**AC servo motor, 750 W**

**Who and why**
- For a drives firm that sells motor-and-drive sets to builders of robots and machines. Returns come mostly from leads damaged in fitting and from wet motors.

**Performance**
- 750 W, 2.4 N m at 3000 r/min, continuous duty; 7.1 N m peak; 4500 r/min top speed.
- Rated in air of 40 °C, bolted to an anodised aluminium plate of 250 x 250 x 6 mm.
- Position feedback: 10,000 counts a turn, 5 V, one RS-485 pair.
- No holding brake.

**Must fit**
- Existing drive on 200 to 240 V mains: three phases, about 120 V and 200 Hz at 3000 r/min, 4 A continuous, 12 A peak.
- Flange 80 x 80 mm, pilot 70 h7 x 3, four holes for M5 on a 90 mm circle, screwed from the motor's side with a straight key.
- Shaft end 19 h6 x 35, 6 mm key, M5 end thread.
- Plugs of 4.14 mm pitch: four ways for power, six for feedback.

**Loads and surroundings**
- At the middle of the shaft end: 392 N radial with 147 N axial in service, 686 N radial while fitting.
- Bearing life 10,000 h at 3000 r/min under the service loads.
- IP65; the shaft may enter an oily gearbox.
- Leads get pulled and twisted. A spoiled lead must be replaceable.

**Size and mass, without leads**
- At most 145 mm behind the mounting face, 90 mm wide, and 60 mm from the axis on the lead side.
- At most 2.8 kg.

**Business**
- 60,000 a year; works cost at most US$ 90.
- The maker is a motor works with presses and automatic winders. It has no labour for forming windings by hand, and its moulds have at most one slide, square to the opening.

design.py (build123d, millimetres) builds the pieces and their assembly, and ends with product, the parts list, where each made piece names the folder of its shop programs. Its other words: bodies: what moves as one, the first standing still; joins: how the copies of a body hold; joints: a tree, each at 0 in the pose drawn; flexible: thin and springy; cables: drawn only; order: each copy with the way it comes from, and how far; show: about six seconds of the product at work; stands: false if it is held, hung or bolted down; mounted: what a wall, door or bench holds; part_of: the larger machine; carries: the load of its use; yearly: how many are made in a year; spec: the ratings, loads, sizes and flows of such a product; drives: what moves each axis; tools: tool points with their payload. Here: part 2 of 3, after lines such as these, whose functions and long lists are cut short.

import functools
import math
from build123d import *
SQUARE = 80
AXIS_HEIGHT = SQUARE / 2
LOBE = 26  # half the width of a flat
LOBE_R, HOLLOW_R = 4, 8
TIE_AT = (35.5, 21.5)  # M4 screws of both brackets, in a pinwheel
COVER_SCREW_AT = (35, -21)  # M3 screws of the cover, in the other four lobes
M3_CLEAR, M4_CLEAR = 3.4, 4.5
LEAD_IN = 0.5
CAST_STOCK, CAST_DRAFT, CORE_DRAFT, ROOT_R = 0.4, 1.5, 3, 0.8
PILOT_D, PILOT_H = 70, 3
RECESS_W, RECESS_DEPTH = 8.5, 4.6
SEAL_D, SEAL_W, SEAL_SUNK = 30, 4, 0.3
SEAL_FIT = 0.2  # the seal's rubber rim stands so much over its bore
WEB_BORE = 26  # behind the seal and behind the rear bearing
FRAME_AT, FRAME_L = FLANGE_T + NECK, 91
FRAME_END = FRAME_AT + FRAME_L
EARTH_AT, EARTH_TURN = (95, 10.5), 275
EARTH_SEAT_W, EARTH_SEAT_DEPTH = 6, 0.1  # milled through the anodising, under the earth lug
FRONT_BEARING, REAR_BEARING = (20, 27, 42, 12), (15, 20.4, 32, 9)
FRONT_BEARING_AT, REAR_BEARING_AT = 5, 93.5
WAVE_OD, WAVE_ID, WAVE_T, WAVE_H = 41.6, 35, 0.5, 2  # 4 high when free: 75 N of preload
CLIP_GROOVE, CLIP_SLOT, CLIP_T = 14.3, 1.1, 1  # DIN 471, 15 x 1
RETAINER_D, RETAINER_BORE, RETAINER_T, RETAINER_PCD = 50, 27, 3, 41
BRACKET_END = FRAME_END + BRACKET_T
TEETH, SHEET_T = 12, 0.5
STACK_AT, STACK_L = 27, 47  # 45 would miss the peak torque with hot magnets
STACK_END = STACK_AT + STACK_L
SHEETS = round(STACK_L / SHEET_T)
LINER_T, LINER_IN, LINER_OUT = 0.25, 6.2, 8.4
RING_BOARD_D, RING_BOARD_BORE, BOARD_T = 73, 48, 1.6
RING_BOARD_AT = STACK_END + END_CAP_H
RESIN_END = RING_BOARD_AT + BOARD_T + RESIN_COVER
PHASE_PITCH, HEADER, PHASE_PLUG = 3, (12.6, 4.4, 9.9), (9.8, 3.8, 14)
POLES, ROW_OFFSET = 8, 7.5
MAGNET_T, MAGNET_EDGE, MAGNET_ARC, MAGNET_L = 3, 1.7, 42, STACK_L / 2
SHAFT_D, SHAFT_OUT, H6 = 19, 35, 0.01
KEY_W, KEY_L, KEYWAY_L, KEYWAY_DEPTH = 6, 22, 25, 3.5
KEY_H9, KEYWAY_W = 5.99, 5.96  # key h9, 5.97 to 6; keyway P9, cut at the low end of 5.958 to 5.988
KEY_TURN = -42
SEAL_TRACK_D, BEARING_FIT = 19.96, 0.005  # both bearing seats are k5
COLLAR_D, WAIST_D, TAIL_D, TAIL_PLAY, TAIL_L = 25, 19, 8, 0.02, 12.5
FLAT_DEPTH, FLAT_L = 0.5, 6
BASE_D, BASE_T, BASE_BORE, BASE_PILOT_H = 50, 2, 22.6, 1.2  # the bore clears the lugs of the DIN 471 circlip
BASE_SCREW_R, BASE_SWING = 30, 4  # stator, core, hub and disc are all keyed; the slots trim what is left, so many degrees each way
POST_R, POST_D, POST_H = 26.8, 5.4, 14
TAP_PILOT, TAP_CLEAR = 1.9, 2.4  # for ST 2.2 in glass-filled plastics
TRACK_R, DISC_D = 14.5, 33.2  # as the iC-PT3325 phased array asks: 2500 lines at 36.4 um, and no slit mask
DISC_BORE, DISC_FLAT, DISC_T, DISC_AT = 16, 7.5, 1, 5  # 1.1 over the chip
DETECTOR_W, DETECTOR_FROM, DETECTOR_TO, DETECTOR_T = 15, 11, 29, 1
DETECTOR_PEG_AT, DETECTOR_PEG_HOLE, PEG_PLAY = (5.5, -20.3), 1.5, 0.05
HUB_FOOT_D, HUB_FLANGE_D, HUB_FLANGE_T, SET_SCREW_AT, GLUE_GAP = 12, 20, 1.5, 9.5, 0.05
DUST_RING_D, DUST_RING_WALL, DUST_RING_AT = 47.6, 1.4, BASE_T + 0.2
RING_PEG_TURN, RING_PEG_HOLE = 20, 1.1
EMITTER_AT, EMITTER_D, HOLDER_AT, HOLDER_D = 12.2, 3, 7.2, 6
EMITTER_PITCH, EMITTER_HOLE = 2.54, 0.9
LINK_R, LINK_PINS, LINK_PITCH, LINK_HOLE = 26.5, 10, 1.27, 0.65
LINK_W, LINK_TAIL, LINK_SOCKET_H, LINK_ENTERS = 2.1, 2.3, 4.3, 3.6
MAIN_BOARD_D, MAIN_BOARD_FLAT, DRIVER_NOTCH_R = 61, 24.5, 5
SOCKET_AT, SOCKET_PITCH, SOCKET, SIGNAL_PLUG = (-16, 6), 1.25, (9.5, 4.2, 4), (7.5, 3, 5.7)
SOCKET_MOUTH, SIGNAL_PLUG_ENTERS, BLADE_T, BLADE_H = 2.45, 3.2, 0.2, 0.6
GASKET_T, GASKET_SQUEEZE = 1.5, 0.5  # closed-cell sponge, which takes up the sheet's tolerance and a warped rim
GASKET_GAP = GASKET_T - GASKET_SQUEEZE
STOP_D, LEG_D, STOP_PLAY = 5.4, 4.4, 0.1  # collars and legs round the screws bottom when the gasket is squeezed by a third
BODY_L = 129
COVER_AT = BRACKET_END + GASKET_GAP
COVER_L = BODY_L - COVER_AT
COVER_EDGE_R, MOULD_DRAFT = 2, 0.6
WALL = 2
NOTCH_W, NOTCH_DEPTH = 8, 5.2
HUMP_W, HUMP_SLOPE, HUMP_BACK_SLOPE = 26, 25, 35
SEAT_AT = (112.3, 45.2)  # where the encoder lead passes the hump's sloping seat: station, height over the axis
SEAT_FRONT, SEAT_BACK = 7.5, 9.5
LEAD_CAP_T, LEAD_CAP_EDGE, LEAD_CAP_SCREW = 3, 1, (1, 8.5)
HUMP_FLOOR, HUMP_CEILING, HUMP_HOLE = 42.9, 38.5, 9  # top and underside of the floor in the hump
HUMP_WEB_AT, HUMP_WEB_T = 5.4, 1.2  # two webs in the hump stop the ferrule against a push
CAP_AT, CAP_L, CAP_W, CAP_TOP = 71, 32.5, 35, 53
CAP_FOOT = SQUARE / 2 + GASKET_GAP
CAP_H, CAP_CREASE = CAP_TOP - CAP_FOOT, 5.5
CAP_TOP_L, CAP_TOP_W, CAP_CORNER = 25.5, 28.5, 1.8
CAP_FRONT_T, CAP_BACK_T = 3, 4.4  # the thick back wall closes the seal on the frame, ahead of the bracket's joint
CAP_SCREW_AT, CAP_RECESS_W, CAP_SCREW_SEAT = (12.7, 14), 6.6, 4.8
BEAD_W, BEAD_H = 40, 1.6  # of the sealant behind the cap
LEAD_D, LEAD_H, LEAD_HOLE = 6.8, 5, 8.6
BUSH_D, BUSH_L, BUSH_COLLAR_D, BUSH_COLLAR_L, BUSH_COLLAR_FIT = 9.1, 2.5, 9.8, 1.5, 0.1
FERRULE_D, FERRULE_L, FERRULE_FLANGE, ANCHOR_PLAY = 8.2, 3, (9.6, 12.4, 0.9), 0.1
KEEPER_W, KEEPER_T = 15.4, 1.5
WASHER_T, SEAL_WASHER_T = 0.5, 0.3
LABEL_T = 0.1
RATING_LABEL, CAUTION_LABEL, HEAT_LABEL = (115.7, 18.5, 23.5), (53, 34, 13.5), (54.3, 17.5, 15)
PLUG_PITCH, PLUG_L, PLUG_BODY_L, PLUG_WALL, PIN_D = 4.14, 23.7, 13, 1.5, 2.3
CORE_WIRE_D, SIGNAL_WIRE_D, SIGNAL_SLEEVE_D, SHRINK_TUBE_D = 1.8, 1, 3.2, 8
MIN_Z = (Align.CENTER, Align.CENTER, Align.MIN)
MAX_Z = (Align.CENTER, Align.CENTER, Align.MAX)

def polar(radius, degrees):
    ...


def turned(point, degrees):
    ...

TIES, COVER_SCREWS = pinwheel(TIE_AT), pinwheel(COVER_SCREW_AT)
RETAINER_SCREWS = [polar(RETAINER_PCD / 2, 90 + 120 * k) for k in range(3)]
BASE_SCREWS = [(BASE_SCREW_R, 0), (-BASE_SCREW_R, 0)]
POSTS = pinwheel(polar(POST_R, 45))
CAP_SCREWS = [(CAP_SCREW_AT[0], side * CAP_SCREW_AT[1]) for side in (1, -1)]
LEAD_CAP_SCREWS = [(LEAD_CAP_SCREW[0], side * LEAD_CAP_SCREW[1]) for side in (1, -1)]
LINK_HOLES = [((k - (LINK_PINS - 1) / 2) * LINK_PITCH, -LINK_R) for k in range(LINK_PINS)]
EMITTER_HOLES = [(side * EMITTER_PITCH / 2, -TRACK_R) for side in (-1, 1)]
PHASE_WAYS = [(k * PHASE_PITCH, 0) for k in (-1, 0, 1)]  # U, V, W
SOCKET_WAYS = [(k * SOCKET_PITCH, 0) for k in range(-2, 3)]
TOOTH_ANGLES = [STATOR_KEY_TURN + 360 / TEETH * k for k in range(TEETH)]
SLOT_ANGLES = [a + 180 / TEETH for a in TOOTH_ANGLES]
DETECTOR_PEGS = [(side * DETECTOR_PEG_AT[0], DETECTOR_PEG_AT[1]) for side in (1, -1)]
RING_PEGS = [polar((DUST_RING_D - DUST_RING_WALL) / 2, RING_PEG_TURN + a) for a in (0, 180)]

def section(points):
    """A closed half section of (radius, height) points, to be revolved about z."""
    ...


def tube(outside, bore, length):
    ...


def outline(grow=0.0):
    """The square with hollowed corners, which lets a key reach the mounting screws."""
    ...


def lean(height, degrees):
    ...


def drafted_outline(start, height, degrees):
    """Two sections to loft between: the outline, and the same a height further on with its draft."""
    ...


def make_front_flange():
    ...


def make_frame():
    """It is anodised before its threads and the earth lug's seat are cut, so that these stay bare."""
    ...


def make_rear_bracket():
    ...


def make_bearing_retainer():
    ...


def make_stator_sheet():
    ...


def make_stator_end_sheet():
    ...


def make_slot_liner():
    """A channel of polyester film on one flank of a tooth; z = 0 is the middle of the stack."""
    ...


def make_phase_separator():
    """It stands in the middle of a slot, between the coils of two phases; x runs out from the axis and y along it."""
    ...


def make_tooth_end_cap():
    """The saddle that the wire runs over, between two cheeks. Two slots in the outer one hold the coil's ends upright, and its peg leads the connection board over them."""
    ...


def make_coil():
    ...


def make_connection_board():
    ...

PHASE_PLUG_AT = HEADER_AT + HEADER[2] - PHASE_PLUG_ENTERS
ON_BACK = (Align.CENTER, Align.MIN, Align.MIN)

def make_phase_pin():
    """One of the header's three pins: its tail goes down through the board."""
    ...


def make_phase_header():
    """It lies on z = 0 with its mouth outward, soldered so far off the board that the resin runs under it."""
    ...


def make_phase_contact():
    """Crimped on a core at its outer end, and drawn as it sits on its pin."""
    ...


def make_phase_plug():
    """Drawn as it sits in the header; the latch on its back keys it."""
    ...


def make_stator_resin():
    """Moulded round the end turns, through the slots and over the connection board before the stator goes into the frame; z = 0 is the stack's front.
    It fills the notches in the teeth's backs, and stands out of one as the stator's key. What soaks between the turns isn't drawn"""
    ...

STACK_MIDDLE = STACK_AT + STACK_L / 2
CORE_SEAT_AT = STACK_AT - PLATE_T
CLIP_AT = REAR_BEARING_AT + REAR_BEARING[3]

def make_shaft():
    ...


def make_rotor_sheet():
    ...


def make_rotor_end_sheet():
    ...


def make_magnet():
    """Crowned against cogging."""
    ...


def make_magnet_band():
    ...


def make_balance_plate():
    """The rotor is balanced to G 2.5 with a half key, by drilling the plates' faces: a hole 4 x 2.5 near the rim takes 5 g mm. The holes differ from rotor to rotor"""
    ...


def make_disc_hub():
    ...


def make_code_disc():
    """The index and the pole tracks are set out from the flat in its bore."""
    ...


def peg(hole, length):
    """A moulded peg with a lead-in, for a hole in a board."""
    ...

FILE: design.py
def make_encoder_base():
    """It centres in the bracket's bore, its pegs put the detector under the track, and its slotted ears let it turn to trim the zero."""
    detector_peg = peg(DETECTOR_PEG_HOLE, DETECTOR_T + 0.8)
    with BuildPart() as base:
        with BuildSketch():
            Circle(BASE_D / 2)
            RectangleRounded(2 * BASE_SCREW_R + 8, 13, 3)
            for turn in (45, 135):
                SlotCenterToCenter(2 * POST_R, POST_D + 2, rotation=turn)
            with Locations((0, -LINK_R + 2)):
                RectangleRounded(DETECTOR_W + 4, 12, 2)
        extrude(amount=BASE_T, taper=1)
        with Locations((0, 0, 0)):
            Cylinder(WEB_BORE / 2 - GLUE_GAP, BASE_PILOT_H, align=MAX_Z)
        chamfer(base.edges().group_by(Axis.Z)[0], 0.3)
        Hole(BASE_BORE / 2)
        with Locations(*[(x, y, BASE_T) for x, y in DETECTOR_PEGS]):
            add(detector_peg)
        with Locations(*[(x, y, BASE_T) for x, y in POSTS]):
            Cone(POST_D / 2, POST_D / 2 - 0.2, POST_H - BASE_T, align=MIN_Z)
        fillet([e for e in base.edges().filter_by(GeomType.CIRCLE).filter_by_position(Axis.Z, BASE_T - 0.01, BASE_T + 0.01) if abs(e.radius - POST_D / 2) < 0.01], 0.5)
        with Locations(*[(x, y, POST_H) for x, y in POSTS]):
            Cone(TAP_PILOT / 2 - 0.07, TAP_PILOT / 2, 6.5, align=MAX_Z, mode=Mode.SUBTRACT)
        with Locations(*POSTS):
            Cone(1.4, 1.25, POST_H - 8, align=MIN_Z, mode=Mode.SUBTRACT)
        with BuildSketch():
            for turn in (0, 180):
                with BuildLine(mode=Mode.PRIVATE) as swing:
                    CenterArc((0, 0), BASE_SCREW_R, turn - BASE_SWING, 2 * BASE_SWING)
                SlotArc(swing.edge(), M3_CLEAR)
            with Locations((0, -LINK_R)):  # room for the tails of the link's pins
                SlotOverall(LINK_PINS * LINK_PITCH + 1.5, 2.5)
        extrude(amount=BASE_T, mode=Mode.SUBTRACT)
    return base.part


def make_dust_ring():
    """It hangs on two pegs from the main board between the base's posts, straddles the detector board, and holds the emitter over the track."""
    outer, inner, top = DUST_RING_D / 2, DUST_RING_D / 2 - DUST_RING_WALL, EMITTER_AT - 1
    slope, ring_peg = lean(POST_H - BASE_T, MOULD_DRAFT), peg(RING_PEG_HOLE, BOARD_T)
    with BuildPart() as ring:
        revolve(section([(inner, DUST_RING_AT), (outer - LEAD_IN, DUST_RING_AT), (outer, DUST_RING_AT + LEAD_IN), (outer - slope, POST_H), (inner + slope, POST_H)]), Axis.Z)
        with Locations(*[(x, y, POST_H) for x, y in RING_PEGS]):
            add(ring_peg)
        with BuildSketch(Plane.XY.offset(HOLDER_AT)):
            with Locations((0, -(TRACK_R + inner + 0.7) / 2)):
                Rectangle(HOLDER_D + 4, inner + 0.7 - TRACK_R - 2)
                Rectangle(HOLDER_D - 1, inner + 0.7 - TRACK_R)
            with Locations((0, -inner + 1)):
                Rectangle(HOLDER_D + 4, 3)
            Circle(inner + 0.5, mode=Mode.INTERSECT)
        extrude(amount=DUST_RING_WALL, taper=1)
        with Locations((0, -TRACK_R, HOLDER_AT)):
            Cone(HOLDER_D / 2, HOLDER_D / 2 - 0.1, top - HOLDER_AT, align=MIN_Z)
            Hole(EMITTER_D / 2 + 0.08, top - HOLDER_AT)
        with BuildSketch(Plane.XY.offset(DUST_RING_AT)):
            with Locations((0, -outer)):
                Rectangle(DETECTOR_W + 0.8, 8)
        extrude(amount=DETECTOR_T + 0.2, taper=2, mode=Mode.SUBTRACT)
    return ring.part


def make_detector_board():
    with BuildPart() as board:
        with BuildSketch():
            with Locations((0, -DETECTOR_FROM)):
                Rectangle(DETECTOR_W, DETECTOR_TO - DETECTOR_FROM, align=(Align.CENTER, Align.MAX))
            for holes, d in ((LINK_HOLES, LINK_HOLE), (DETECTOR_PEGS, DETECTOR_PEG_HOLE)):
                with Locations(*holes):
                    Circle(d / 2, mode=Mode.SUBTRACT)
        extrude(amount=DETECTOR_T)
    return board.part


def make_encoder_board():
    with BuildPart() as board:
        with BuildSketch():
            Circle(MAIN_BOARD_D / 2)
            with Locations((0, MAIN_BOARD_FLAT)):
                Rectangle(MAIN_BOARD_D, MAIN_BOARD_D, align=(Align.CENTER, Align.MIN), mode=Mode.SUBTRACT)
            with Locations(*BASE_SCREWS):  # a driver reaches them while the encoder runs, to set the zero
                Circle(DRIVER_NOTCH_R, mode=Mode.SUBTRACT)
            for holes, d in ((POSTS, TAP_CLEAR), (LINK_HOLES, LINK_HOLE), (EMITTER_HOLES, EMITTER_HOLE), (RING_PEGS, RING_PEG_HOLE)):
                with Locations(*holes):
                    Circle(d / 2, mode=Mode.SUBTRACT)
        extrude(amount=BOARD_T)
    return board.part


def make_board_link():
    """A raised pin header on the detector board."""
    low, mouth = BASE_T + DETECTOR_T, POST_H - LINK_SOCKET_H
    with BuildPart() as link:
        with Locations((0, -LINK_R, low), (0, -LINK_R, mouth - 1.3)):
            Box(LINK_PINS * LINK_PITCH, LINK_W, 1, align=MIN_Z)
        with Locations(*[(x, y, low - LINK_TAIL) for x, y in LINK_HOLES]):
            Box(0.4, 0.4, mouth + LINK_ENTERS - low + LINK_TAIL, align=MIN_Z)
    return link.part


def make_link_socket():
    """It hangs under the main board, which so pulls off without unsoldering."""
    with BuildPart() as socket:
        with Locations((0, -LINK_R, POST_H)):
            Box(LINK_PINS * LINK_PITCH, LINK_W, LINK_SOCKET_H, align=MAX_Z)
        with Locations(*[(x, y, POST_H) for x, y in LINK_HOLES]):
            Box(0.4, 0.25, LINK_TAIL, align=MIN_Z)
        with Locations(*[(x, y, POST_H - LINK_SOCKET_H) for x, y in LINK_HOLES]):
            Box(0.4, 0.4, 4, align=MIN_Z, mode=Mode.SUBTRACT)
            Cone(0.55, 0.15, 0.5, align=MIN_Z, mode=Mode.SUBTRACT)
    return socket.part


SIGNAL_PLUG_AT = SIGNAL_PLUG_ENTERS - SOCKET_MOUTH - SIGNAL_PLUG[2]


def make_signal_blade():
    """One of the socket's five contacts: its foot is soldered to the board behind the housing."""
    back, middle = SOCKET[2] - SOCKET_MOUTH, SOCKET[1] / 2
    low, top = middle - BLADE_H / 2, middle + BLADE_H / 2
    with BuildPart() as blade:
        with BuildSketch(Plane.YZ):
            Polygon((back - 0.4, 0), (back + 0.9, 0), (back + 0.9, 0.3), (back, 0.3), (back, top), (-1.5, top), (-1.5, low), (back - 0.4, low), align=None)
        extrude(amount=BLADE_T / 2, both=True)
    return blade.part


def make_signal_socket():
    """It lies on z = 0 with its mouth toward -y."""
    (wide, high, long), blade = SOCKET, make_signal_blade()
    with BuildPart() as socket:
        with Locations((0, -SOCKET_MOUTH)):
            Box(wide, long, high, align=ON_BACK)
        with Locations((0, -SOCKET_MOUTH, (high - SIGNAL_PLUG[1]) / 2)):
            Box(SIGNAL_PLUG[0], SIGNAL_PLUG_ENTERS, SIGNAL_PLUG[1], align=ON_BACK, mode=Mode.SUBTRACT)
        with Locations(*SOCKET_WAYS):
            add(blade, mode=Mode.SUBTRACT)
    return socket.part


def make_signal_contact():
    """Crimped on a core at its outer end, and drawn as it sits on its blade."""
    with BuildPart() as contact:
        with BuildSketch(Plane.XZ.offset(-SIGNAL_PLUG_AT - 0.5)):
            with Locations((0, SOCKET[1] / 2)):
                Circle(SIGNAL_WIRE_D / 2)
                Rectangle(BLADE_T, BLADE_H, mode=Mode.SUBTRACT)
        extrude(amount=1 - SIGNAL_PLUG[2])
    return contact.part


def make_signal_plug():
    """Drawn as it sits in the socket."""
    wide, high, long = SIGNAL_PLUG
    with BuildPart() as housing:
        with Locations((0, SIGNAL_PLUG_AT, (SOCKET[1] - high) / 2)):
            Box(wide, long, high, align=ON_BACK)
        chamfer(housing.edges().group_by(Axis.Y)[-1], 0.3)
        with Locations((0, SIGNAL_PLUG_AT, SOCKET[1] / 2)):  # the latch's thumb pad
            Box(3.5, 2, 2.6, align=ON_BACK)
        with BuildSketch(Plane.XZ.offset(-SIGNAL_PLUG_AT)):
            with Locations(*[(x, SOCKET[1] / 2) for x, _ in SOCKET_WAYS]):
                Circle(SIGNAL_WIRE_D / 2)
        extrude(amount=-long, mode=Mode.SUBTRACT)
    return housing.part


def make_emitter():
    with BuildPart() as led:
        Cylinder(1.9, 1, align=MIN_Z)
        Cylinder(EMITTER_D / 2, 5.16, align=MIN_Z)
        fillet(led.edges().group_by(Axis.Z)[-1], EMITTER_D / 2 - 0.05)
        with Locations(*[(x, 0, 0) for x, _ in EMITTER_HOLES]):
            Box(0.5, 0.5, 4.2, align=MAX_Z)
    return led.part


# ---------------------------------------------------------------- cover, caps and gaskets

# The hump's sloping seat in the cover's own axes: x runs up the slope, z stands off it.
SEAT = Plane((0, SEAT_AT[1], SEAT_AT[0] - COVER_AT), x_dir=(0, *polar(1, HUMP_SLOPE)[::-1]), z_dir=(0, *polar(1, -HUMP_SLOPE)))


def notch(grow=0.0):
    """The room round the head of one rear bracket screw, open to both sides of its lobe."""
    with BuildSketch() as sketch:
        with Locations((TIE_AT[0] - NOTCH_W / 2 - grow, TIE_AT[1] - NOTCH_W / 2 - grow)):
            Rectangle(14 + grow, 13 + grow, align=(Align.MIN, Align.MIN))
        fillet(sketch.vertices().group_by(Axis.X)[0].sort_by(Axis.Y)[0], NOTCH_W / 2 - 1 + grow)
    return sketch.sketch


def cover_room(wall=WALL):
    """The inside of the cover at its mouth: it steps round the notches and the pillars of the cover screws."""
    side, diagonal = SQUARE / 2 - wall, 2 * (LOBE + HOLLOW_R) - math.sqrt(2) * (HOLLOW_R + wall)
    notch_x, notch_y = (v - NOTCH_W / 2 - wall for v in TIE_AT)
    pillar_y, pillar_x = (abs(v) - M3_CLEAR / 2 - 0.5 - wall for v in COVER_SCREW_AT)
    quarter = [(side, notch_y), (notch_x, notch_y), (notch_x, diagonal - notch_x), (diagonal - pillar_y, pillar_y), (pillar_x, pillar_y), (pillar_x, side)]
    with BuildSketch() as room:
        Polygon(*[turned(p, 90 * k) for k in range(4) for p in quarter], align=None)
        fillet(room.vertices(), 2)
    return room.sketch


def seat_height(z):
    return SEAT_AT[1] + lean(z + COVER_AT - SEAT_AT[0], HUMP_SLOPE)


HUMP_PEAK = SEAT_AT[0] - COVER_AT + polar(SEAT_BACK, HUMP_SLOPE)[0]


def hump_room():
    """The hump is cored along the axis, through its seat and round two webs that rise to the seat."""
    roof, lip, end = seat_height(HUMP_PEAK) - WALL, HUMP_PEAK - WALL, COVER_L - WALL
    with BuildPart() as room:
        for rows in (((0, roof + WALL), (lip, roof + WALL)), ((lip, roof), (HUMP_PEAK - 0.8, roof - 0.1), (end, roof - lean(end - HUMP_PEAK, HUMP_BACK_SLOPE) - 0.4))):
            for z, top in rows:
                floor = HUMP_FLOOR + lean(z, MOULD_DRAFT)
                with BuildSketch(Plane.XY.offset(z)):
                    with Locations((0, floor)):
                        Rectangle(HUMP_W - 2 * WALL - 2 * lean(z, MOULD_DRAFT), max(top - floor, 1), align=(Align.CENTER, Align.MIN))
            loft(ruled=True)
        for side in (1, -1):
            for z in (0, COVER_L):
                with BuildSketch(Plane.XY.offset(z)):
                    with Locations((side * HUMP_WEB_AT, seat_height(z))):
                        Rectangle(HUMP_WEB_T + 2 * lean(z, MOULD_DRAFT), seat_height(z) - SQUARE / 2, align=(Align.CENTER, Align.MAX))
            loft(ruled=True, mode=Mode.SUBTRACT)
    return room.part


@functools.cache
def cover_moulding():
    """The encoder cover as it leaves the mould."""
    ridge = seat_height(HUMP_PEAK)
    with BuildPart() as cover:
        loft(drafted_outline(0, COVER_L, MOULD_DRAFT), ruled=True)
        fillet(cover.edges().group_by(Axis.Z)[-1], COVER_EDGE_R)
        for z, top in ((0, seat_height(0)), (HUMP_PEAK, ridge), (COVER_L, ridge - lean(COVER_L - HUMP_PEAK, HUMP_BACK_SLOPE))):
            with BuildSketch(Plane.XY.offset(z)):  # the hump
                with Locations((0, SQUARE / 2 - WALL - 1)):
                    Rectangle(HUMP_W - 2 * lean(z, MOULD_DRAFT), top - SQUARE / 2 + WALL + 1, align=(Align.CENTER, Align.MIN))
        loft(ruled=True)
        room = loft([cover_room(), Pos(0, 0, COVER_L - WALL) * cover_room(WALL + lean(COVER_L - WALL, MOULD_DRAFT))], ruled=True, mode=Mode.PRIVATE)
        add(room.fillet(ROOT_R, room.edges().group_by(Axis.Z)[-1]), mode=Mode.SUBTRACT)
        add(hump_room(), mode=Mode.SUBTRACT)
        with BuildSketch():  # eases the floor of the hump
            with Locations((0, HUMP_CEILING)):
                RectangleRounded(HUMP_W, 4, 0.8, align=(Align.CENTER, Align.MAX))
        extrude(amount=COVER_L - WALL, taper=MOULD_DRAFT, mode=Mode.SUBTRACT)
        for k in range(4):
            extrude(Rot(0, 0, 90 * k) * notch(), NOTCH_DEPTH, taper=1, mode=Mode.SUBTRACT)
            extrude(Rot(0, 0, 90 * k) * (notch(-0.2) & outline(-WALL)), COVER_L - WALL, taper=MOULD_DRAFT, mode=Mode.SUBTRACT)  # cored out
        with Locations(*COVER_SCREWS):
            Cone(STOP_D / 2 - 0.05, STOP_D / 2, GASKET_GAP, align=MAX_Z)
        with Locations(*[(x, y, COVER_L / 2) for x, y in COVER_SCREWS]):
            Cone(M3_CLEAR / 2 + 0.11, M3_CLEAR / 2, COVER_L / 2 + GASKET_GAP, align=MAX_Z, mode=Mode.SUBTRACT)
            Cone(M3_CLEAR / 2, M3_CLEAR / 2 + 0.11, COVER_L / 2, align=MIN_Z, mode=Mode.SUBTRACT)
    return cover.part


def make_encoder_cover():
    with BuildPart() as cover:
        add(cover_moulding())
        with Locations(SEAT):  # way of the lead and pilots of its cap's screws
            Hole(HUMP_HOLE / 2, 12)
            with Locations(*LEAD_CAP_SCREWS):
                Hole(TAP_PILOT / 2, 12)
    return cover.part


def make_cover_gasket():
    with BuildPart() as gasket:
        with BuildSketch():
            add(outline())
            add(cover_room(3.2), mode=Mode.SUBTRACT)
            with PolarLocations(0, 4):
                add(notch(), mode=Mode.SUBTRACT)
            with Locations(*COVER_SCREWS):
                Circle((STOP_D + STOP_PLAY) / 2, mode=Mode.SUBTRACT)
        extrude(amount=GASKET_T)
    return gasket.part


def seat_outline(side=0.0, front=0.0, back=0.0):
    """The seat of the encoder lead cap, drawn in by so much at its sides, front and back."""
    with BuildSketch() as sketch:
        with Locations(((SEAT_BACK - back - SEAT_FRONT + front) / 2, 0)):
            RectangleRounded(SEAT_FRONT - front + SEAT_BACK - back, HUMP_W - 2 * side, 1)
    return sketch.sketch


def make_encoder_lead_cap():
    """It holds the lead's bush, and its underside takes a pull on the ferrule; its back edge runs on in the hump's back slope."""
    back = lambda height: (height + GASKET_GAP) / math.tan(math.radians(HUMP_SLOPE + HUMP_BACK_SLOPE))
    crease = LEAD_CAP_T - LEAD_CAP_EDGE
    floor = SEAT.offset(GASKET_GAP).location.inverse() * Plane((0, HUMP_FLOOR, 0), z_dir=(0, *polar(1, -MOULD_DRAFT))).location
    with BuildPart() as cap:
        with Locations(*LEAD_CAP_SCREWS):  # legs that stand on the hump's floor
            Cone(LEG_D / 2 - 0.1, LEG_D / 2, 6, align=MAX_Z)
        split(bisect_by=Plane(floor))
        with Locations(*[(0, math.copysign(FERRULE_FLANGE[1] / 2 + ANCHOR_PLAY + 1, y)) for _, y in LEAD_CAP_SCREWS]):  # pads that key the ferrule
            Box(FERRULE_FLANGE[0] - 1, 2, GASKET_GAP, align=MAX_Z)
        loft([seat_outline(0.2, 0, back(0) - 0.5), Pos(0, 0, crease) * seat_outline(0.25, 0.05, back(crease) - 0.5), Pos(0, 0, LEAD_CAP_T) * seat_outline(0.25 + LEAD_CAP_EDGE, 0.5, back(LEAD_CAP_T) - 0.5)], ruled=True)
        Cone(LEAD_HOLE / 2 + 0.05, LEAD_HOLE / 2 - 0.05, LEAD_CAP_T, align=MIN_Z, mode=Mode.SUBTRACT)
        Cylinder((BUSH_COLLAR_D - BUSH_COLLAR_FIT) / 2, BUSH_COLLAR_L, align=MIN_Z, mode=Mode.SUBTRACT)
        with Locations(*LEAD_CAP_SCREWS):
            Hole(TAP_CLEAR / 2)
    return cap.part


def make_lead_cap_gasket():
    with BuildPart() as gasket:
        with BuildSketch():
            add(seat_outline(0.4, 0.2, 0.2))
            RectangleRounded(FERRULE_FLANGE[0] + 4 * ANCHOR_PLAY, 2 * LEAD_CAP_SCREW[1] + LEG_D + STOP_PLAY, 1.5, mode=Mode.SUBTRACT)
        extrude(amount=GASKET_T)
    return gasket.part


def cap_body(wall=0.0):
    """The power lead cap's outside, or with a wall the room inside it; x runs back from its front face."""
    slim = lean(CAP_CREASE, 1)
    rows = [(0, 0, CAP_L, CAP_W), (CAP_CREASE - wall / 3, slim, CAP_L - slim, CAP_W - 2 * slim), (CAP_H - wall, 2 * slim, CAP_TOP_L + 0.6 * wall, CAP_TOP_W + 0.7 * wall)]
    with BuildPart() as body:
        for height, front, back, width in rows:
            with BuildSketch(Plane.XY.offset(height)):
                with Locations(((front + back) / 2, 0)):
                    RectangleRounded(back - front - 2 * wall, width - 2 * wall, CAP_CORNER)
        loft(ruled=True)
    return body.part


FERRULE_AT = CAP_FRONT_T + BUSH_COLLAR_L  # in the power lead cap
KEEPER_AT = FERRULE_AT + FERRULE_FLANGE[2] + ANCHOR_PLAY

def cap_inside():
    """The room under the power lead cap, less its screw bosses, its thick walls and the steps that hold the bush's collar, the ferrule's flange and the keeper."""
    slope = lean(CAP_H, MOULD_DRAFT)
    collar, flange, keeper = (width / 2 + slope + 0.05 for width in (BUSH_COLLAR_D, FERRULE_FLANGE[1], KEEPER_W))
    groove_end, boss = KEEPER_AT + KEEPER_T + ANCHOR_PLAY + slope, CAP_RECESS_W / 2 + WALL - 0.5
    steps = [(CAP_FRONT_T - slope, collar), (FERRULE_AT - slope, collar), (FERRULE_AT - slope, flange), (KEEPER_AT - slope, flange), (KEEPER_AT - slope, keeper), (groove_end, keeper), (groove_end, flange),
             (groove_end + WALL, flange), (groove_end + WALL, CAP_SCREW_AT[1] - boss), (CAP_SCREW_AT[0] + boss, CAP_SCREW_AT[1] - boss), (CAP_SCREW_AT[0] + boss, CAP_W), (CAP_L - CAP_BACK_T, CAP_W)]
    with BuildPart() as room:
        with BuildSketch() as plan:
            Polygon(*[(x, -y) for x, y in steps], *steps[::-1], align=None)
            fillet([v for v in plan.vertices() if math.dist((v.X, abs(v.Y)), steps[-3]) < 1e-3], boss - 0.5)
        extrude(amount=CAP_H, taper=MOULD_DRAFT)
        with BuildSketch():  # the front corners are cored
            for side in (1, -1):
                with Locations((WALL + 0.5, side * (keeper + WALL))):
                    RectangleRounded(CAP_SCREW_AT[0] - boss - WALL - 0.5, CAP_W, 1, align=(Align.MIN, Align.MIN if side > 0 else Align.MAX))
        extrude(amount=CAP_H, taper=MOULD_DRAFT)
        add(cap_body(WALL), mode=Mode.INTERSECT)
    return room.part


def make_power_lead_cap():
    with BuildPart() as cap:
        add(cap_body())
        fillet(cap.edges().group_by(Axis.Z)[-1], 0.6)
        add(cap_inside(), mode=Mode.SUBTRACT)
        with BuildSketch(Plane.XY.offset(CAP_H)):
            with Locations(*[(x, y + math.copysign(5 - CAP_RECESS_W / 2, y)) for x, y in CAP_SCREWS]):
                RectangleRounded(CAP_RECESS_W + 0.2, 10.2, 2.4)
        extrude(amount=CAP_SCREW_SEAT - CAP_H, taper=1, mode=Mode.SUBTRACT)
        with Locations(*CAP_SCREWS):
            Cone(STOP_D / 2 - 0.05, STOP_D / 2, GASKET_GAP, align=MAX_Z)
        with Locations(*[(x, y, CAP_SCREW_SEAT) for x, y in CAP_SCREWS]):
            Cone(M3_CLEAR / 2 + 0.1, M3_CLEAR / 2, CAP_SCREW_SEAT + GASKET_GAP, align=MAX_Z, mode=Mode.SUBTRACT)
        with Locations(Location((0, 0, LEAD_H), (0, 90, 0))):
            Cone(LEAD_HOLE / 2 + 0.05, LEAD_HOLE / 2 - 0.05, FERRULE_AT, align=MIN_Z, mode=Mode.SUBTRACT)
    return cap.part


def cap_gasket_outline():
    with BuildSketch() as sketch:
        with Locations((CAP_L / 2, 0)):
            RectangleRounded(CAP_L + 0.6, CAP_W + 0.6, CAP_CORNER + 0.3)
    return sketch.sketch


def make_cap_gasket():
    with BuildPart() as gasket:
        with BuildSketch():
            add(cap_gasket_outline())
            with BuildSketch(mode=Mode.SUBTRACT):
                with Locations((CAP_FRONT_T, 0)):
                    RectangleRounded(CAP_L - CAP_FRONT_T - CAP_BACK_T, CAP_W - 5.6, 1, align=(Align.MIN, Align.CENTER))
                with Locations(*[(x, y + math.copysign(5, y)) for x, y in CAP_SCREWS]):
                    SlotCenterToCenter(10, CAP_RECESS_W + 3, rotation=90, mode=Mode.SUBTRACT)
            with Locations(*CAP_SCREWS):
                Circle((STOP_D + STOP_PLAY) / 2, mode=Mode.SUBTRACT)
        extrude(amount=GASKET_T)
    return gasket.part


def make_sealant_bead():
    """It fills the gap behind the power lead cap, and covers the bracket's joint at both its sides."""
    with BuildPart() as bead:
        with BuildSketch():
            with Locations((COVER_AT - CAP_AT, 0)):
                RectangleRounded(COVER_AT - FRAME_END + 1.5, BEAD_W, 2, align=(Align.MAX, Align.CENTER))
        extrude(amount=BEAD_H)
        fillet(bead.edges().group_by(Axis.Z)[-1], BEAD_H - 0.4)
        extrude(cap_gasket_outline(), BEAD_H, mode=Mode.SUBTRACT)
    return bead.part


def make_lead_bush():
    """Its collar lies under z = 0, shut in between the cap and the ferrule, and its sleeve is squeezed between the lead and the hole."""
    with BuildPart() as bush:
        revolve(section([(LEAD_D / 2, -BUSH_COLLAR_L), (BUSH_COLLAR_D / 2, -BUSH_COLLAR_L), (BUSH_COLLAR_D / 2, 0), (BUSH_D / 2, 0), (BUSH_D / 2, BUSH_L - LEAD_IN), (BUSH_D / 2 - LEAD_IN, BUSH_L), (LEAD_D / 2, BUSH_L)]), Axis.Z)
    return bush.part


def make_lead_ferrule():
    """Crimped on a lead behind its bush. Its oblong flange, under z = 0, is shut in at the cap and takes pull, push and twist."""
    with BuildPart() as ferrule:
        with BuildSketch():
            RectangleRounded(*FERRULE_FLANGE[:2], 1.2)
        extrude(amount=-FERRULE_FLANGE[2])
        Cylinder(FERRULE_D / 2, FERRULE_FLANGE[2] + FERRULE_L, align=MAX_Z)
        Hole(LEAD_D / 2)
    return ferrule.part


def make_lead_keeper():
    """A fork that slides up the grooves of the power lead cap behind the ferrule's flange, and stands on the frame; x is up, from the lead's axis."""
    foot, gap = LEAD_H + GASKET_GAP, FERRULE_D + 2 * ANCHOR_PLAY
    with BuildPart() as keeper:
        with BuildSketch() as fork:
            with Locations((-foot, 0)):
                Rectangle(foot + FERRULE_FLANGE[0] / 2, KEEPER_W, align=(Align.MIN, Align.CENTER))
            with Locations((gap / 2, 0)):
                SlotCenterToCenter(gap, gap, mode=Mode.SUBTRACT)
            chamfer(fork.vertices().group_by(Axis.X)[-1], 0.8)
        extrude(amount=KEEPER_T)
    return keeper.part


def label(length, height):
    with BuildPart() as film:
        with BuildSketch():
            RectangleRounded(length, height, 0.8)
        extrude(amount=LABEL_T)
    return film.part


def make_rating_label():
    return label(*RATING_LABEL[1:])


def make_caution_label():
    return label(*CAUTION_LABEL[1:])


def make_heat_label():
    _, length, height = HEAT_LABEL
    with BuildPart() as film:
        with BuildSketch() as triangle:
            Polygon((-length / 2, -height / 2), (length / 2, -height / 2), (0, height / 2), align=None)
            fillet(triangle.vertices(), 1.5)
        extrude(amount=LABEL_T)
    return film.part


# ---------------------------------------------------------------- standard parts

def ball_track(bearing):
    """The ring that the balls sweep."""
    bore, _, outside, width = bearing
    return Pos(0, 0, width / 2) * Torus((bore + outside) / 4, 0.145 * (outside - bore))


def inner_ring(bearing):
    (bore, middle, _, width), track = bearing, ball_track(bearing)
    with BuildPart() as ring:
        revolve(section([(bore / 2, 0.3), (bore / 2 + 0.3, 0), (middle / 2, 0), (middle / 2, width), (bore / 2 + 0.3, width), (bore / 2, width - 0.3)]), Axis.Z)
        add(track, mode=Mode.SUBTRACT)
    return ring.part


def outer_ring(bearing):
    """With its balls and both seals, which lie a little under the faces."""
    _, middle, outside, width = bearing
    land, track = outside / 2 - (outside - middle) / 4, ball_track(bearing)
    with BuildPart() as ring:
        revolve(section([(middle / 2, 0.3), (land, 0.3), (land, 0), (outside / 2 - 0.3, 0), (outside / 2, 0.3), (outside / 2, width - 0.3), (outside / 2 - 0.3, width), (land, width), (land, width - 0.3), (middle / 2, width - 0.3)]), Axis.Z)
        add(track)
    return ring.part


def make_front_bearing_inner_ring():
    return inner_ring(FRONT_BEARING)


def make_front_bearing_outer_ring():
    return outer_ring(FRONT_BEARING)


def make_rear_bearing_inner_ring():
    return inner_ring(REAR_BEARING)


def make_rear_bearing_outer_ring():
    return outer_ring(REAR_BEARING)


def make_oil_seal():
    """Its open side, with the garter spring, faces the gearbox."""
    lip, rim, w = SEAL_TRACK_D / 2, (SEAL_D + SEAL_FIT) / 2, SEAL_W
    with BuildPart() as seal:
        revolve(section([(rim, 0.3), (rim - 0.3, 0), (rim - 1.5, 0), (rim - 1.8, 0.3), (rim - 1.8, w - 1.5), (lip + 1.7, w - 1.5), (lip + 1.5, 2.4), (lip + 2.2, 2), (lip + 2.2, 1.4), (lip + 1.6, 1.1), (lip + 1.6, 0.5),
                         (lip + 0.8, 0.5), (lip, 1.4), (lip, 1.8), (lip + 0.8, w - 1.5), (lip + 0.8, w), (rim - 0.4, w), (rim, w - 0.4)]), Axis.Z)
    return seal.part


def wave(radius):
    rise = (WAVE_H - WAVE_T) / 2
    return Edge.make_spline([(*polar(radius, a), rise + polar(rise, 3 * a)[0]) for a in range(0, 360, 10)], periodic=True)


def make_wave_washer():
    with BuildPart() as washer:
        extrude(Face.make_surface_from_curves(wave(WAVE_ID / 2), wave(WAVE_OD / 2)), amount=WAVE_T, dir=(0, 0, 1))
    return washer.part


def make_circlip():
    inner, lug, gap = CLIP_GROOVE / 2, 3.6, 3.3
    with BuildPart() as ring:
        with BuildSketch():
            with Locations((0, 0.45)):
                Circle(inner + 1.75)
            with Locations((0, -0.6 * inner)):
                Rectangle(gap + 6.8, inner + lug, align=(Align.CENTER, Align.MAX))
            Circle(inner + lug, mode=Mode.INTERSECT)
            Circle(inner, mode=Mode.SUBTRACT)
            Rectangle(gap, inner + 2 * lug, align=(Align.CENTER, Align.MAX), mode=Mode.SUBTRACT)
            with Locations((-3.35, -8.4), (3.35, -8.4)):
                Circle(0.85, mode=Mode.SUBTRACT)
        extrude(amount=CLIP_T)
    return ring.part


def make_key():
    with BuildPart() as key:
        Box(KEY_W, KEY_H9, KEY_L, align=(Align.MIN, Align.CENTER, Align.MIN))
        chamfer(key.edges().filter_by(Axis.Z), 0.3)
    return key.part


def shank(d, length):
    return [(d / 2, -length + 0.12 * d), (0.38 * d, -length), (0, -length)]


def socket_screw(d, head, across_flats, length):
    with BuildPart() as screw:
        revolve(section([(0, d), (head / 2 - 0.35, d), (head / 2, 0.9 * d), (head / 2, 0), (d / 2, 0), *shank(d, length)]), Axis.Z)
        with BuildSketch(Plane.XY.offset(d)):
            RegularPolygon(across_flats / 2, 6, major_radius=False)
        extrude(amount=-0.55 * d, mode=Mode.SUBTRACT)
    return screw.part


def pan_screw(d, head, high, below):
    with BuildPart() as screw:
        revolve(section([(0, high), (head / 2, high), (head / 2, 0), (d / 2, 0), *below]), Axis.Z)
        fillet(screw.edges().group_by(Axis.Z)[-1], 0.55 * high)
        for turn in (0, 90):  # cross recess
            with BuildSketch(Plane.XZ.rotated((0, 0, turn))):
                Polygon((-0.08 * head, 0.35 * high), (0.08 * head, 0.35 * high), (0.28 * head, high), (-0.28 * head, high), align=None)
            extrude(amount=0.06 * head, both=True, mode=Mode.SUBTRACT)
    return screw.part


def m3_pan_screw(length):
    return pan_screw(3, 5.6, 2.4, shank(3, length))


def tapping_screw(length):
    return pan_screw(2.2, 4.2, 1.8, [(1.1, 1.8 - length), (0.2, -length), (0, -length)])


def make_tie_screw():
    return socket_screw(4, 7, 3, 12)


def make_cover_screw():
    return m3_pan_screw(35)


def make_cap_screw():
    return m3_pan_screw(10)


def make_base_screw():
    return m3_pan_screw(8)


def make_earth_screw():
    return m3_pan_screw(5)


def make_board_screw():
    return tapping_screw(6.5)


def make_lead_cap_screw():
    return tapping_screw(13)


def make_retainer_screw():
    with BuildPart() as screw:
        revolve(section([(0, 0), (3.35, 0), (1.5, -1.85), *shank(3, 16)]), Axis.Z)
        with BuildSketch():
            RegularPolygon(1, 6, major_radius=False)
        extrude(amount=-1.3, mode=Mode.SUBTRACT)
    return screw.part


def make_set_screw():
    with BuildPart() as screw:
        revolve(section([(0, 0), (1.5, 0), *shank(3, 4)]), Axis.Z)
        with BuildSketch():
            RegularPolygon(0.75, 6, major_radius=False)
        extrude(amount=-1.5, mode=Mode.SUBTRACT)
    return screw.part


def make_base_washer():
    return tube(7, 3.2, WASHER_T)


def make_earth_washer():
    return tube(7, 3.2, WASHER_T)


def make_seal_washer():
    return tube(5, 2.2, SEAL_WASHER_T)


def make_cap_washer():
    return tube(6, 3.1, WASHER_T)


LUG_T, LUG_REACH, LUG_BARREL = 0.8, 9.75, 3.4


def make_earth_lug():
    with BuildPart() as lug:
        with BuildSketch():
            Circle(2.75)
            Rectangle(LUG_REACH - 4, 2.4, align=(Align.MIN, Align.CENTER))
            Circle(1.6, mode=Mode.SUBTRACT)
        extrude(amount=LUG_T)
        with BuildSketch(Plane.YZ.offset(LUG_REACH)):
            with Locations((0, LUG_BARREL / 2 + 0.05)):
                Circle(LUG_BARREL / 2)
                Circle(CORE_WIRE_D / 2, mode=Mode.SUBTRACT)
        extrude(amount=-5)
    return lug.part


def ways(columns):
    """The contact places of a plug, across and up."""
    return [((c - (columns - 1) / 2) * PLUG_PITCH, (r - 0.5) * PLUG_PITCH) for r in (1, 0) for c in range(columns)]


def plug(columns):
    """The wires enter at x = 0; a keyed silo guards each pin, and the latch lies on top."""
    high = 2 * PLUG_PITCH + PLUG_WALL
    with BuildPart() as housing:
        with BuildSketch(Plane.YZ):
            RectangleRounded(columns * PLUG_PITCH + PLUG_WALL, high, 0.6)
        extrude(amount=PLUG_BODY_L)
        with BuildSketch(Plane.YZ.offset(PLUG_BODY_L)) as silos:
            with Locations(*ways(columns)):
                Rectangle(3.5, 3.5)
            chamfer(silos.vertices().group_by(Axis.Y)[0], 0.8)
        extrude(amount=PLUG_L - PLUG_BODY_L)
        with BuildSketch(Plane.YZ):
            with Locations(*ways(columns)):
                Circle(PIN_D / 2)
        extrude(amount=PLUG_L, mode=Mode.SUBTRACT)
        with BuildSketch(Plane.XZ):
            with Locations((0, high / 2)):
                Polygon((8, 0), (10, 0), (10, 1.6), (17, 1.6), (17, 0.5), (18, 0.5), (20, 1.9), (20, 2.7), (5, 2.7), (5, 3.4), (2, 3.4), (2, 1.9), (8, 1.6), align=None)
        extrude(amount=1.8, both=True)
    return housing.part


def make_power_plug():
    return plug(2)


def make_encoder_plug():
    return plug(3)


def make_crimp_pin():
    with BuildPart() as pin:
        revolve(section([(0, 3), (PIN_D / 2, 3), (PIN_D / 2, 12), (0.7, 13), (0.7, 20), (0.3, 21), (0, 21)]), Axis.Z)
    return pin.part


# ---------------------------------------------------------------- places

def on_axis(station, turn=0.0):
    return Plane((station, 0, AXIS_HEIGHT), x_dir=(0, 1, 0), z_dir=(1, 0, 0)).location * Rot(0, 0, turn)


def at(point, height=0.0):
    return Pos(*point, height)


def on_side(side, station, off=0.0, tilt=0.0):
    """A label's place on one of the upright sides."""
    across, along = polar(1, tilt)
    return Plane((station, side * (SQUARE / 2 - off), AXIS_HEIGHT), x_dir=(-side * across, along, 0), z_dir=(along, side * across, 0)).location


FLIP = Rot(180, 0, 0)
TOP = AXIS_HEIGHT + SQUARE / 2
ENCODER = on_axis(BRACKET_END)
CAP = Pos(CAP_AT, 0, AXIS_HEIGHT + CAP_FOOT)
LEAD_CAP = on_axis(COVER_AT) * SEAT.location * Pos(0, 0, GASKET_GAP)
POWER_BUSH, SIGNAL_BUSH = CAP * Location((CAP_FRONT_T, 0, LEAD_H), (0, -90, 0)), LEAD_CAP * Pos(0, 0, BUSH_COLLAR_L)
BEHIND_BUSH = Pos(0, 0, -BUSH_COLLAR_L)
LEAD_END = Pos(0, 0, -BUSH_COLLAR_L - FERRULE_FLANGE[2] - FERRULE_L)
PHASE_SOCKET, SIGNAL_SOCKET = on_axis(RESIN_END), ENCODER * at(SOCKET_AT, POST_H + BOARD_T)
ROW_SHEETS = SHEETS // 2
EARTH = Pos(*EARTH_AT, TOP - EARTH_SEAT_DEPTH) * Rot(0, 0, EARTH_TURN)
ROWS = (KEY_TURN - ROW_OFFSET / 2, KEY_TURN + ROW_OFFSET / 2)
PLUG_LIES = PLUG_PITCH + PLUG_WALL / 2
POWER_PLUG, ENCODER_PLUG = Pos(112, 52, PLUG_LIES), Pos(84, 68, PLUG_LIES)
POWER_WAYS, SIGNAL_WAYS = ([place * Location((0, y, z), (0, 90, 0)) for y, z in used] for place, used in ((POWER_PLUG, ways(2)), (ENCODER_PLUG, ways(3)[1:])))


if __name__ == "__main__":
    stator_sheet, rotor_sheet, magnet, plate = make_stator_sheet(), make_rotor_sheet(), make_magnet(), make_balance_plate()
    liner, end_cap, coil, bush, pin = make_slot_liner(), make_tooth_end_cap(), make_coil(), make_lead_bush(), make_crimp_pin()
    tie_screw, cover_screw, cap_screw, base_screw = make_tie_screw(), make_cover_screw(), make_cap_screw(), make_base_screw()
    retainer_screw, board_screw, lead_cap_screw, rating_label = make_retainer_screw(), make_board_screw(), make_lead_cap_screw(), make_rating_label()
    ferrule, base_washer, seal_washer, cap_washer = make_lead_ferrule(), make_base_washer(), make_seal_washer(), make_cap_washer()
    stator_end_sheet, rotor_end_sheet, separator = make_stator_end_sheet(), make_rotor_end_sheet(), make_phase_separator()
    phase_pin, phase_contact, signal_blade, signal_contact = make_phase_pin(), make_phase_contact(), make_signal_blade(), make_signal_contact()
    assembly = Compound(children=[
        on_axis(FRAME_AT) * make_frame(),  # Frame-1
        on_axis(0) * make_front_flange(),  # Front flange-1
        on_axis(FRAME_END) * make_rear_bracket(),  # Rear bracket-1
        *[on_axis(RECESS_DEPTH) * at(p) * FLIP * tie_screw for p in TIES],  # Tie screw
        *[ENCODER * at(p) * tie_screw for p in TIES],  # Tie screw
        on_axis(SEAL_SUNK - PILOT_H) * make_oil_seal(),  # Oil seal-1
        on_axis(FRONT_BEARING_AT - WAVE_H) * make_wave_washer(),  # Wave washer-1
        on_axis(FRONT_BEARING_AT) * make_front_bearing_inner_ring(),  # Front bearing inner ring-1
        on_axis(FRONT_BEARING_AT) * make_front_bearing_outer_ring(),  # Front bearing outer ring-1
        on_axis(REAR_BEARING_AT) * make_rear_bearing_inner_ring(),  # Rear bearing inner ring-1
        on_axis(REAR_BEARING_AT) * make_rear_bearing_outer_ring(),  # Rear bearing outer ring-1
        on_axis(REAR_BEARING_AT - RETAINER_T) * make_bearing_retainer(),  # Bearing retainer-1
        *[ENCODER * at(p, -0.05) * retainer_screw for p in RETAINER_SCREWS],  # Retainer screw
        *[on_axis(STACK_AT + n * SHEET_T, a) * stator_sheet for a in TOOTH_ANGLES for n in range(SHEETS - 1)],  # Stator sheet
        *[on_axis(STACK_END - SHEET_T, a) * stator_end_sheet for a in TOOTH_ANGLES],  # Stator end sheet
        *[on_axis(STACK_MIDDLE, a) * Rot(flip, 0, 0) * liner for a in TOOTH_ANGLES for flip in (0, 180)],  # Slot liner
        *[on_axis(STACK_MIDDLE, a) * Rot(flip, 0, 0) * Pos(0, 0, STACK_L / 2) * end_cap for a in TOOTH_ANGLES for flip in (180, 0)],  # Tooth end cap
        *[on_axis(STACK_MIDDLE, a) * coil for a in TOOTH_ANGLES],  # Coil
        *[on_axis(STACK_MIDDLE, a) * Location((0, LINER_T / 2, 0), (90, 0, 0)) * separator for a in SLOT_ANGLES],  # Phase separator
        on_axis(RING_BOARD_AT) * make_connection_board(),  # Connection board-1
        PHASE_SOCKET * make_phase_header(),  # Phase header-1
        *[PHASE_SOCKET * at(p) * phase_pin for p in PHASE_WAYS],  # Phase pin
        PHASE_SOCKET * make_phase_plug(),  # Phase plug-1
        *[PHASE_SOCKET * at(p) * phase_contact for p in PHASE_WAYS],  # Phase contact
        on_axis(STACK_AT) * make_stator_resin(),  # Stator resin-1
        on_axis(0, KEY_TURN) * make_shaft(),  # Shaft-1
        on_axis(-SHAFT_OUT, KEY_TURN) * Pos(SHAFT_D / 2 - KEYWAY_DEPTH, 0, 0) * make_key(),  # Key-1
        *[on_axis(STACK_AT + n * SHEET_T, KEY_TURN) * rotor_sheet for n in range(ROW_SHEETS - 1)],  # Rotor sheet
        *[on_axis(STACK_END - n * SHEET_T, KEY_TURN) * FLIP * rotor_sheet for n in range(ROW_SHEETS - 1)],  # Rotor sheet
        on_axis(STACK_MIDDLE - SHEET_T, KEY_TURN) * rotor_end_sheet,  # Rotor end sheet-1
        on_axis(STACK_MIDDLE + SHEET_T, KEY_TURN) * FLIP * rotor_end_sheet,  # Rotor end sheet-2
        *[on_axis(STACK_AT + row * MAGNET_L, ROWS[row] + 360 / POLES * k) * magnet for row in (0, 1) for k in range(POLES)],  # Magnet
        on_axis(STACK_AT) * make_magnet_band(),  # Magnet band-1
        *[on_axis(station, KEY_TURN) * plate for station in (CORE_SEAT_AT, STACK_END)],  # Balance plate
        on_axis(CLIP_AT, KEY_TURN) * make_circlip(),  # Circlip-1
        on_axis(BRACKET_END, KEY_TURN) * make_disc_hub(),  # Disc hub-1
        on_axis(BRACKET_END, KEY_TURN) * Location((TAIL_D / 2 - FLAT_DEPTH + 4, 0, SET_SCREW_AT), (0, 90, 0)) * make_set_screw(),  # Set screw-1
        on_axis(BRACKET_END + DISC_AT, KEY_TURN) * make_code_disc(),  # Code disc-1
        ENCODER * make_encoder_base(),  # Encoder base-1
        *[ENCODER * at(p, BASE_T) * base_washer for p in BASE_SCREWS],  # Base washer
        *[ENCODER * at(p, BASE_T + WASHER_T) * base_screw for p in BASE_SCREWS],  # Base screw
        ENCODER * Pos(0, 0, BASE_T) * make_detector_board(),  # Detector board-1
        ENCODER * make_board_link(),  # Board link-1
        ENCODER * make_link_socket(),  # Link socket-1
        ENCODER * make_dust_ring(),  # Dust ring-1
        ENCODER * Pos(0, -TRACK_R, EMITTER_AT) * FLIP * make_emitter(),  # Emitter-1
        ENCODER * Pos(0, 0, POST_H) * make_encoder_board(),  # Encoder board-1
        SIGNAL_SOCKET * make_signal_socket(),  # Signal socket-1
        *[SIGNAL_SOCKET * at(p) * signal_blade for p in SOCKET_WAYS],  # Signal blade
        SIGNAL_SOCKET * make_signal_plug(),  # Signal plug-1
        *[SIGNAL_SOCKET * at(p) * signal_contact for p in SOCKET_WAYS],  # Signal contact
        *[ENCODER * at(p, POST_H + BOARD_T) * board_screw for p in POSTS],  # Board screw
        on_axis(BRACKET_END - GASKET_SQUEEZE / 2) * make_cover_gasket(),  # Cover gasket-1
        on_axis(COVER_AT) * make_encoder_cover(),  # Encoder cover-1
        *[on_axis(BODY_L) * at(p) * cover_screw for p in COVER_SCREWS],  # Cover screw
        LEAD_CAP * Pos(0, 0, GASKET_SQUEEZE / 2 - GASKET_T) * make_lead_cap_gasket(),  # Lead cap gasket-1
        SIGNAL_BUSH * bush,  # Lead bush-1
        SIGNAL_BUSH * BEHIND_BUSH * ferrule,  # Lead ferrule-1
        LEAD_CAP * make_encoder_lead_cap(),  # Encoder lead cap-1
        *[LEAD_CAP * at(p, LEAD_CAP_T) * seal_washer for p in LEAD_CAP_SCREWS],  # Seal washer
        *[LEAD_CAP * at(p, LEAD_CAP_T + SEAL_WASHER_T) * lead_cap_screw for p in LEAD_CAP_SCREWS],  # Lead cap screw
        EARTH * make_earth_lug(),  # Earth lug-1
        EARTH * Pos(0, 0, LUG_T) * make_earth_washer(),  # Earth washer-1
        EARTH * Pos(0, 0, LUG_T + WASHER_T) * make_earth_screw(),  # Earth screw-1
        Pos(CAP_AT, 0, TOP - GASKET_SQUEEZE / 2) * make_cap_gasket(),  # Cap gasket-1
        CAP * make_power_lead_cap(),  # Power lead cap-1
        POWER_BUSH * bush,  # Lead bush-2
        POWER_BUSH * BEHIND_BUSH * ferrule,  # Lead ferrule-2
        POWER_BUSH * Pos(0, 0, CAP_FRONT_T - KEEPER_AT - KEEPER_T) * make_lead_keeper(),  # Lead keeper-1
        *[CAP * at(p, CAP_SCREW_SEAT) * cap_washer for p in CAP_SCREWS],  # Cap washer
        *[CAP * at(p, CAP_SCREW_SEAT + WASHER_T) * cap_screw for p in CAP_SCREWS],  # Cap screw
        Pos(CAP_AT, 0, TOP) * make_sealant_bead(),  # Sealant bead-1
        POWER_PLUG * make_power_plug(),  # Power plug-1
        *[place * pin for place in POWER_WAYS],  # Crimp pin
        ENCODER_PLUG * make_encoder_plug(),  # Encoder plug-1
        *[place * pin for place in SIGNAL_WAYS],  # Crimp pin
        *[on_side(side, RATING_LABEL[0], lean(RATING_LABEL[0] - COVER_AT, MOULD_DRAFT), MOULD_DRAFT) * rating_label for side in (-1, 1)],  # Rating label
        on_side(-1, CAUTION_LABEL[0]) * make_caution_label(),  # Caution label-1
        on_side(1, HEAT_LABEL[0]) * make_heat_label(),  # Heat label-1
    ])


def names(piece, count, first=1):
    return [f"{piece}-{k}" for k in range(first, first + count)]


def made(folder, material, finish):
    return {"folder": folder, "material": material, "finish": finish}


def bought(name, material, finish, grams, **more):
    return {"bought": name, "material": material, "finish": finish, "grams": grams, **more}


def spot(place, x=0.0, y=0.0, z=0.0):
    return [round(v, 2) for v in (place * Pos(x, y, z)).position]


def cable(d, finish, points, first=(), last=()):
    """A cable of the fixed body. Its headings at the first and last points are given; between them it heads from the point before to the one after."""
    chords = [(Vector(b) - Vector(a)).normalized() for a, b in zip(points, points[1:])]
    heads = [a + b for a, b in zip([chords[0], *chords], [*chords, chords[-1]])]
    heads[:len(first)], heads[len(heads) - len(last):] = map(Vector, first), map(Vector, last)
    return {"d": d, "finish": finish, "through": [["stator", [round(v, 2) for v in p], [round(v, 3) for v in h.normalized()]] for p, h in zip(points, heads)]}


ALONG, AGAINST, UP, DOWN = [1, 0, 0], [-1, 0, 0], [0, 0, 1], [0, 0, -1]
OFF_SEAT = [-polar(1, HUMP_SLOPE)[1], 0, polar(1, HUMP_SLOPE)[0]]
INTO_SEAT = [-v for v in OFF_SEAT]


def put(copies, way=None, travel=None, **more):
    return {"put": [copies] if isinstance(copies, str) else copies, **({"from": way, "travel": travel} if way else {}), **more}


def across(turn):
    """The way out from the axis at that angle."""
    return [0, *polar(1, turn)]


POWER_LEAD = [spot(POWER_BUSH * LEAD_END, z=-0.5), spot(CAP, 0, 0, LEAD_H), (45, 12, 87.5), (26, 38, 83.5), (17, 52, 57), (24, 52, 26), (44, 52, 8.5), (66, 52, PLUG_LIES)]
ENCODER_LEAD = [spot(SIGNAL_BUSH * LEAD_END, z=-2), spot(LEAD_CAP, 0, 0, LEAD_CAP_T), (101.5, 1, 99), (68, 11, 108), (44, 25, 105), (24, 42, 94.5), (10.5, 54, 78.5), (7, 60, 53.5), (14.5, 63, 29), (33, 66.5, 10), (54, 68, PLUG_LIES)]
TUBE_L = 16
POWER_TUBE, ENCODER_TUBE = ([lead[-1], (lead[-1][0] + TUBE_L, *lead[-1][1:])] for lead in (POWER_LEAD, ENCODER_LEAD))
POWER_COLOURS = ["red plastic", "white plastic", "black plastic", "green plastic"]
SIGNAL_COLOURS = ["#6fb4e6 plastic", "#7a4ba8 plastic", "white plastic", "black plastic", "grey plastic"]  # ways 2 to 6 of the plug
SOCKET_PINS = (3, 4, 1, 2, 5)  # where these cores end on the main board


def tails(d, colours, tube_end, places):
    """The cores between a lead's shrink tube and its pins."""
    middle = Vector(tube_end)
    return [cable(d, colour, [spot(Pos(middle + Vector(0, p.position.Y - middle.Y, p.position.Z - middle.Z) * 0.45)), spot(p, 0, 0, 3)], [ALONG], [ALONG]) for colour, p in zip(colours, places)]


def phase_core(k):
    """From its contact into the lead, by a loop that lets the cap stand aside while the plug goes in; the three cores lie one over the other."""
    x, y, z = spot(PHASE_SOCKET, PHASE_WAYS[k][0], PHASE_PLUG_AT + PHASE_PLUG[2], HEADER[1] / 2)
    (end, _, middle), side, rise = POWER_LEAD[0], 2 * y / 3, (k - 1) * CORE_WIRE_D
    way = [(x, y, z - 1), (x, y, z), (x + 5, side + 2.5, middle + rise / 3 + 1.2), (x + 10, side - 2.5, middle + rise - 0.6), (x + 4.5, side - 8, middle + rise - 0.6), (end, 0, middle + rise)]
    return cable(CORE_WIRE_D, POWER_COLOURS[k], way, [UP, UP, [1, 0.15, 0], [0, -1, 0], AGAINST], [[-1, 0.5, 0]])


def earth_core():
    """It runs under the phase cores, and has the least slack."""
    end, _, middle = POWER_LEAD[0]
    way = [spot(EARTH, LUG_REACH - 1, 0, LUG_BARREL / 2), (97.5, -8, TOP + 1.2), (93.5, -12.5, TOP + 1.2), (85.5, -7, TOP + 2.2), (end, -2, middle - 1)]
    return cable(CORE_WIRE_D, POWER_COLOURS[3], way, [[*polar(1, EARTH_TURN), 0], [0, -1, 0], AGAINST], [[-1, 0.5, 0.2]])


# The sleeved cores of the encoder lead lie in one flat turn behind the main board. It lets the cover stand 70 off while the plug goes in, and winds up again as the cover closes
LOOP_H = POST_H + BOARD_T + 3.7
SERVICE_LOOP = [ENCODER_LEAD[0], spot(ENCODER, 1.5, 32, 14.3), spot(ENCODER, 6.5, 25, LOOP_H - 0.5), *[spot(ENCODER, *polar(20, a), LOOP_H) for a in (45, 0, -45, -90)], spot(ENCODER, SOCKET_AT[0], -6.5, LOOP_H + 0.7)]


def signal_core(k):
    """From the sleeve's end to its contact in the signal plug."""
    place = SOCKET_WAYS[SOCKET_PINS[k] - 1][0]
    way = [spot(Pos(SERVICE_LOOP[-1]), 0, 0.4 * place), spot(SIGNAL_SOCKET, place, SIGNAL_PLUG_AT + 0.5, SOCKET[1] / 2)]
    return cable(SIGNAL_WIRE_D, SIGNAL_COLOURS[k], way, [UP], [UP])


TOOTH_SHEETS = [[*names("Stator sheet", SHEETS - 1, 1 + k * (SHEETS - 1)), f"Stator end sheet-{k + 1}"] for k in range(TEETH)]
CORE_ROWS = [[*names("Rotor sheet", ROW_SHEETS - 1, 1 + k * (ROW_SHEETS - 1)), f"Rotor end sheet-{k + 1}"] for k in (0, 1)]
LINERS, END_CAPS = ([names(piece, 2, 1 + 2 * k) for k in range(TEETH)] for piece in ("Slot liner", "Tooth end cap"))
COILS, SEPARATORS, CORE, MAGNETS = names("Coil", TEETH), names("Phase separator", TEETH), CORE_ROWS[0] + CORE_ROWS[1], names("Magnet", 2 * POLES)
FRONT_RINGS = ["Front bearing inner ring-1", "Front bearing outer ring-1"]
REAR_RINGS = ["Rear bearing inner ring-1", "Rear bearing outer ring-1"]
POWER_PINS, SIGNAL_PINS = names("Crimp pin", 4), names("Crimp pin", 5, 5)
PHASE_PINS, PHASE_CONTACTS, SIGNAL_BLADES, SIGNAL_CONTACTS = names("Phase pin", 3), names("Phase contact", 3), names("Signal blade", 5), names("Signal contact", 5)
MICRO_FIT_HEADER, GH_SOCKET = "Micro-Fit 3.0 right-angle header, 3 ways, 600 V, 8.5 A, 125 C grade", "JST GH side-entry socket SM05B-GHS-TB, 5 ways"


def stacked(sheets, way):
    """The die's blanking station presses each sheet onto the one before, and the stack leaves it as one piece."""
    return [put(sheets[-1]), *[put(sheet, way, 5) for sheet in sheets[-2::-1]]]


def wound_tooth(k):
    turn = TOOTH_ANGLES[k]
    return {"group": f"tooth {k + 1}", "steps": [
        *stacked(TOOTH_SHEETS[k], AGAINST),
        put(END_CAPS[k][0], AGAINST, 10), put(END_CAPS[k][1], ALONG, 10),
        put(LINERS[k][0], across(turn + 90), 12), put(LINERS[k][1], across(turn - 90), 12),
        put(COILS[k], in_place="wound")]}
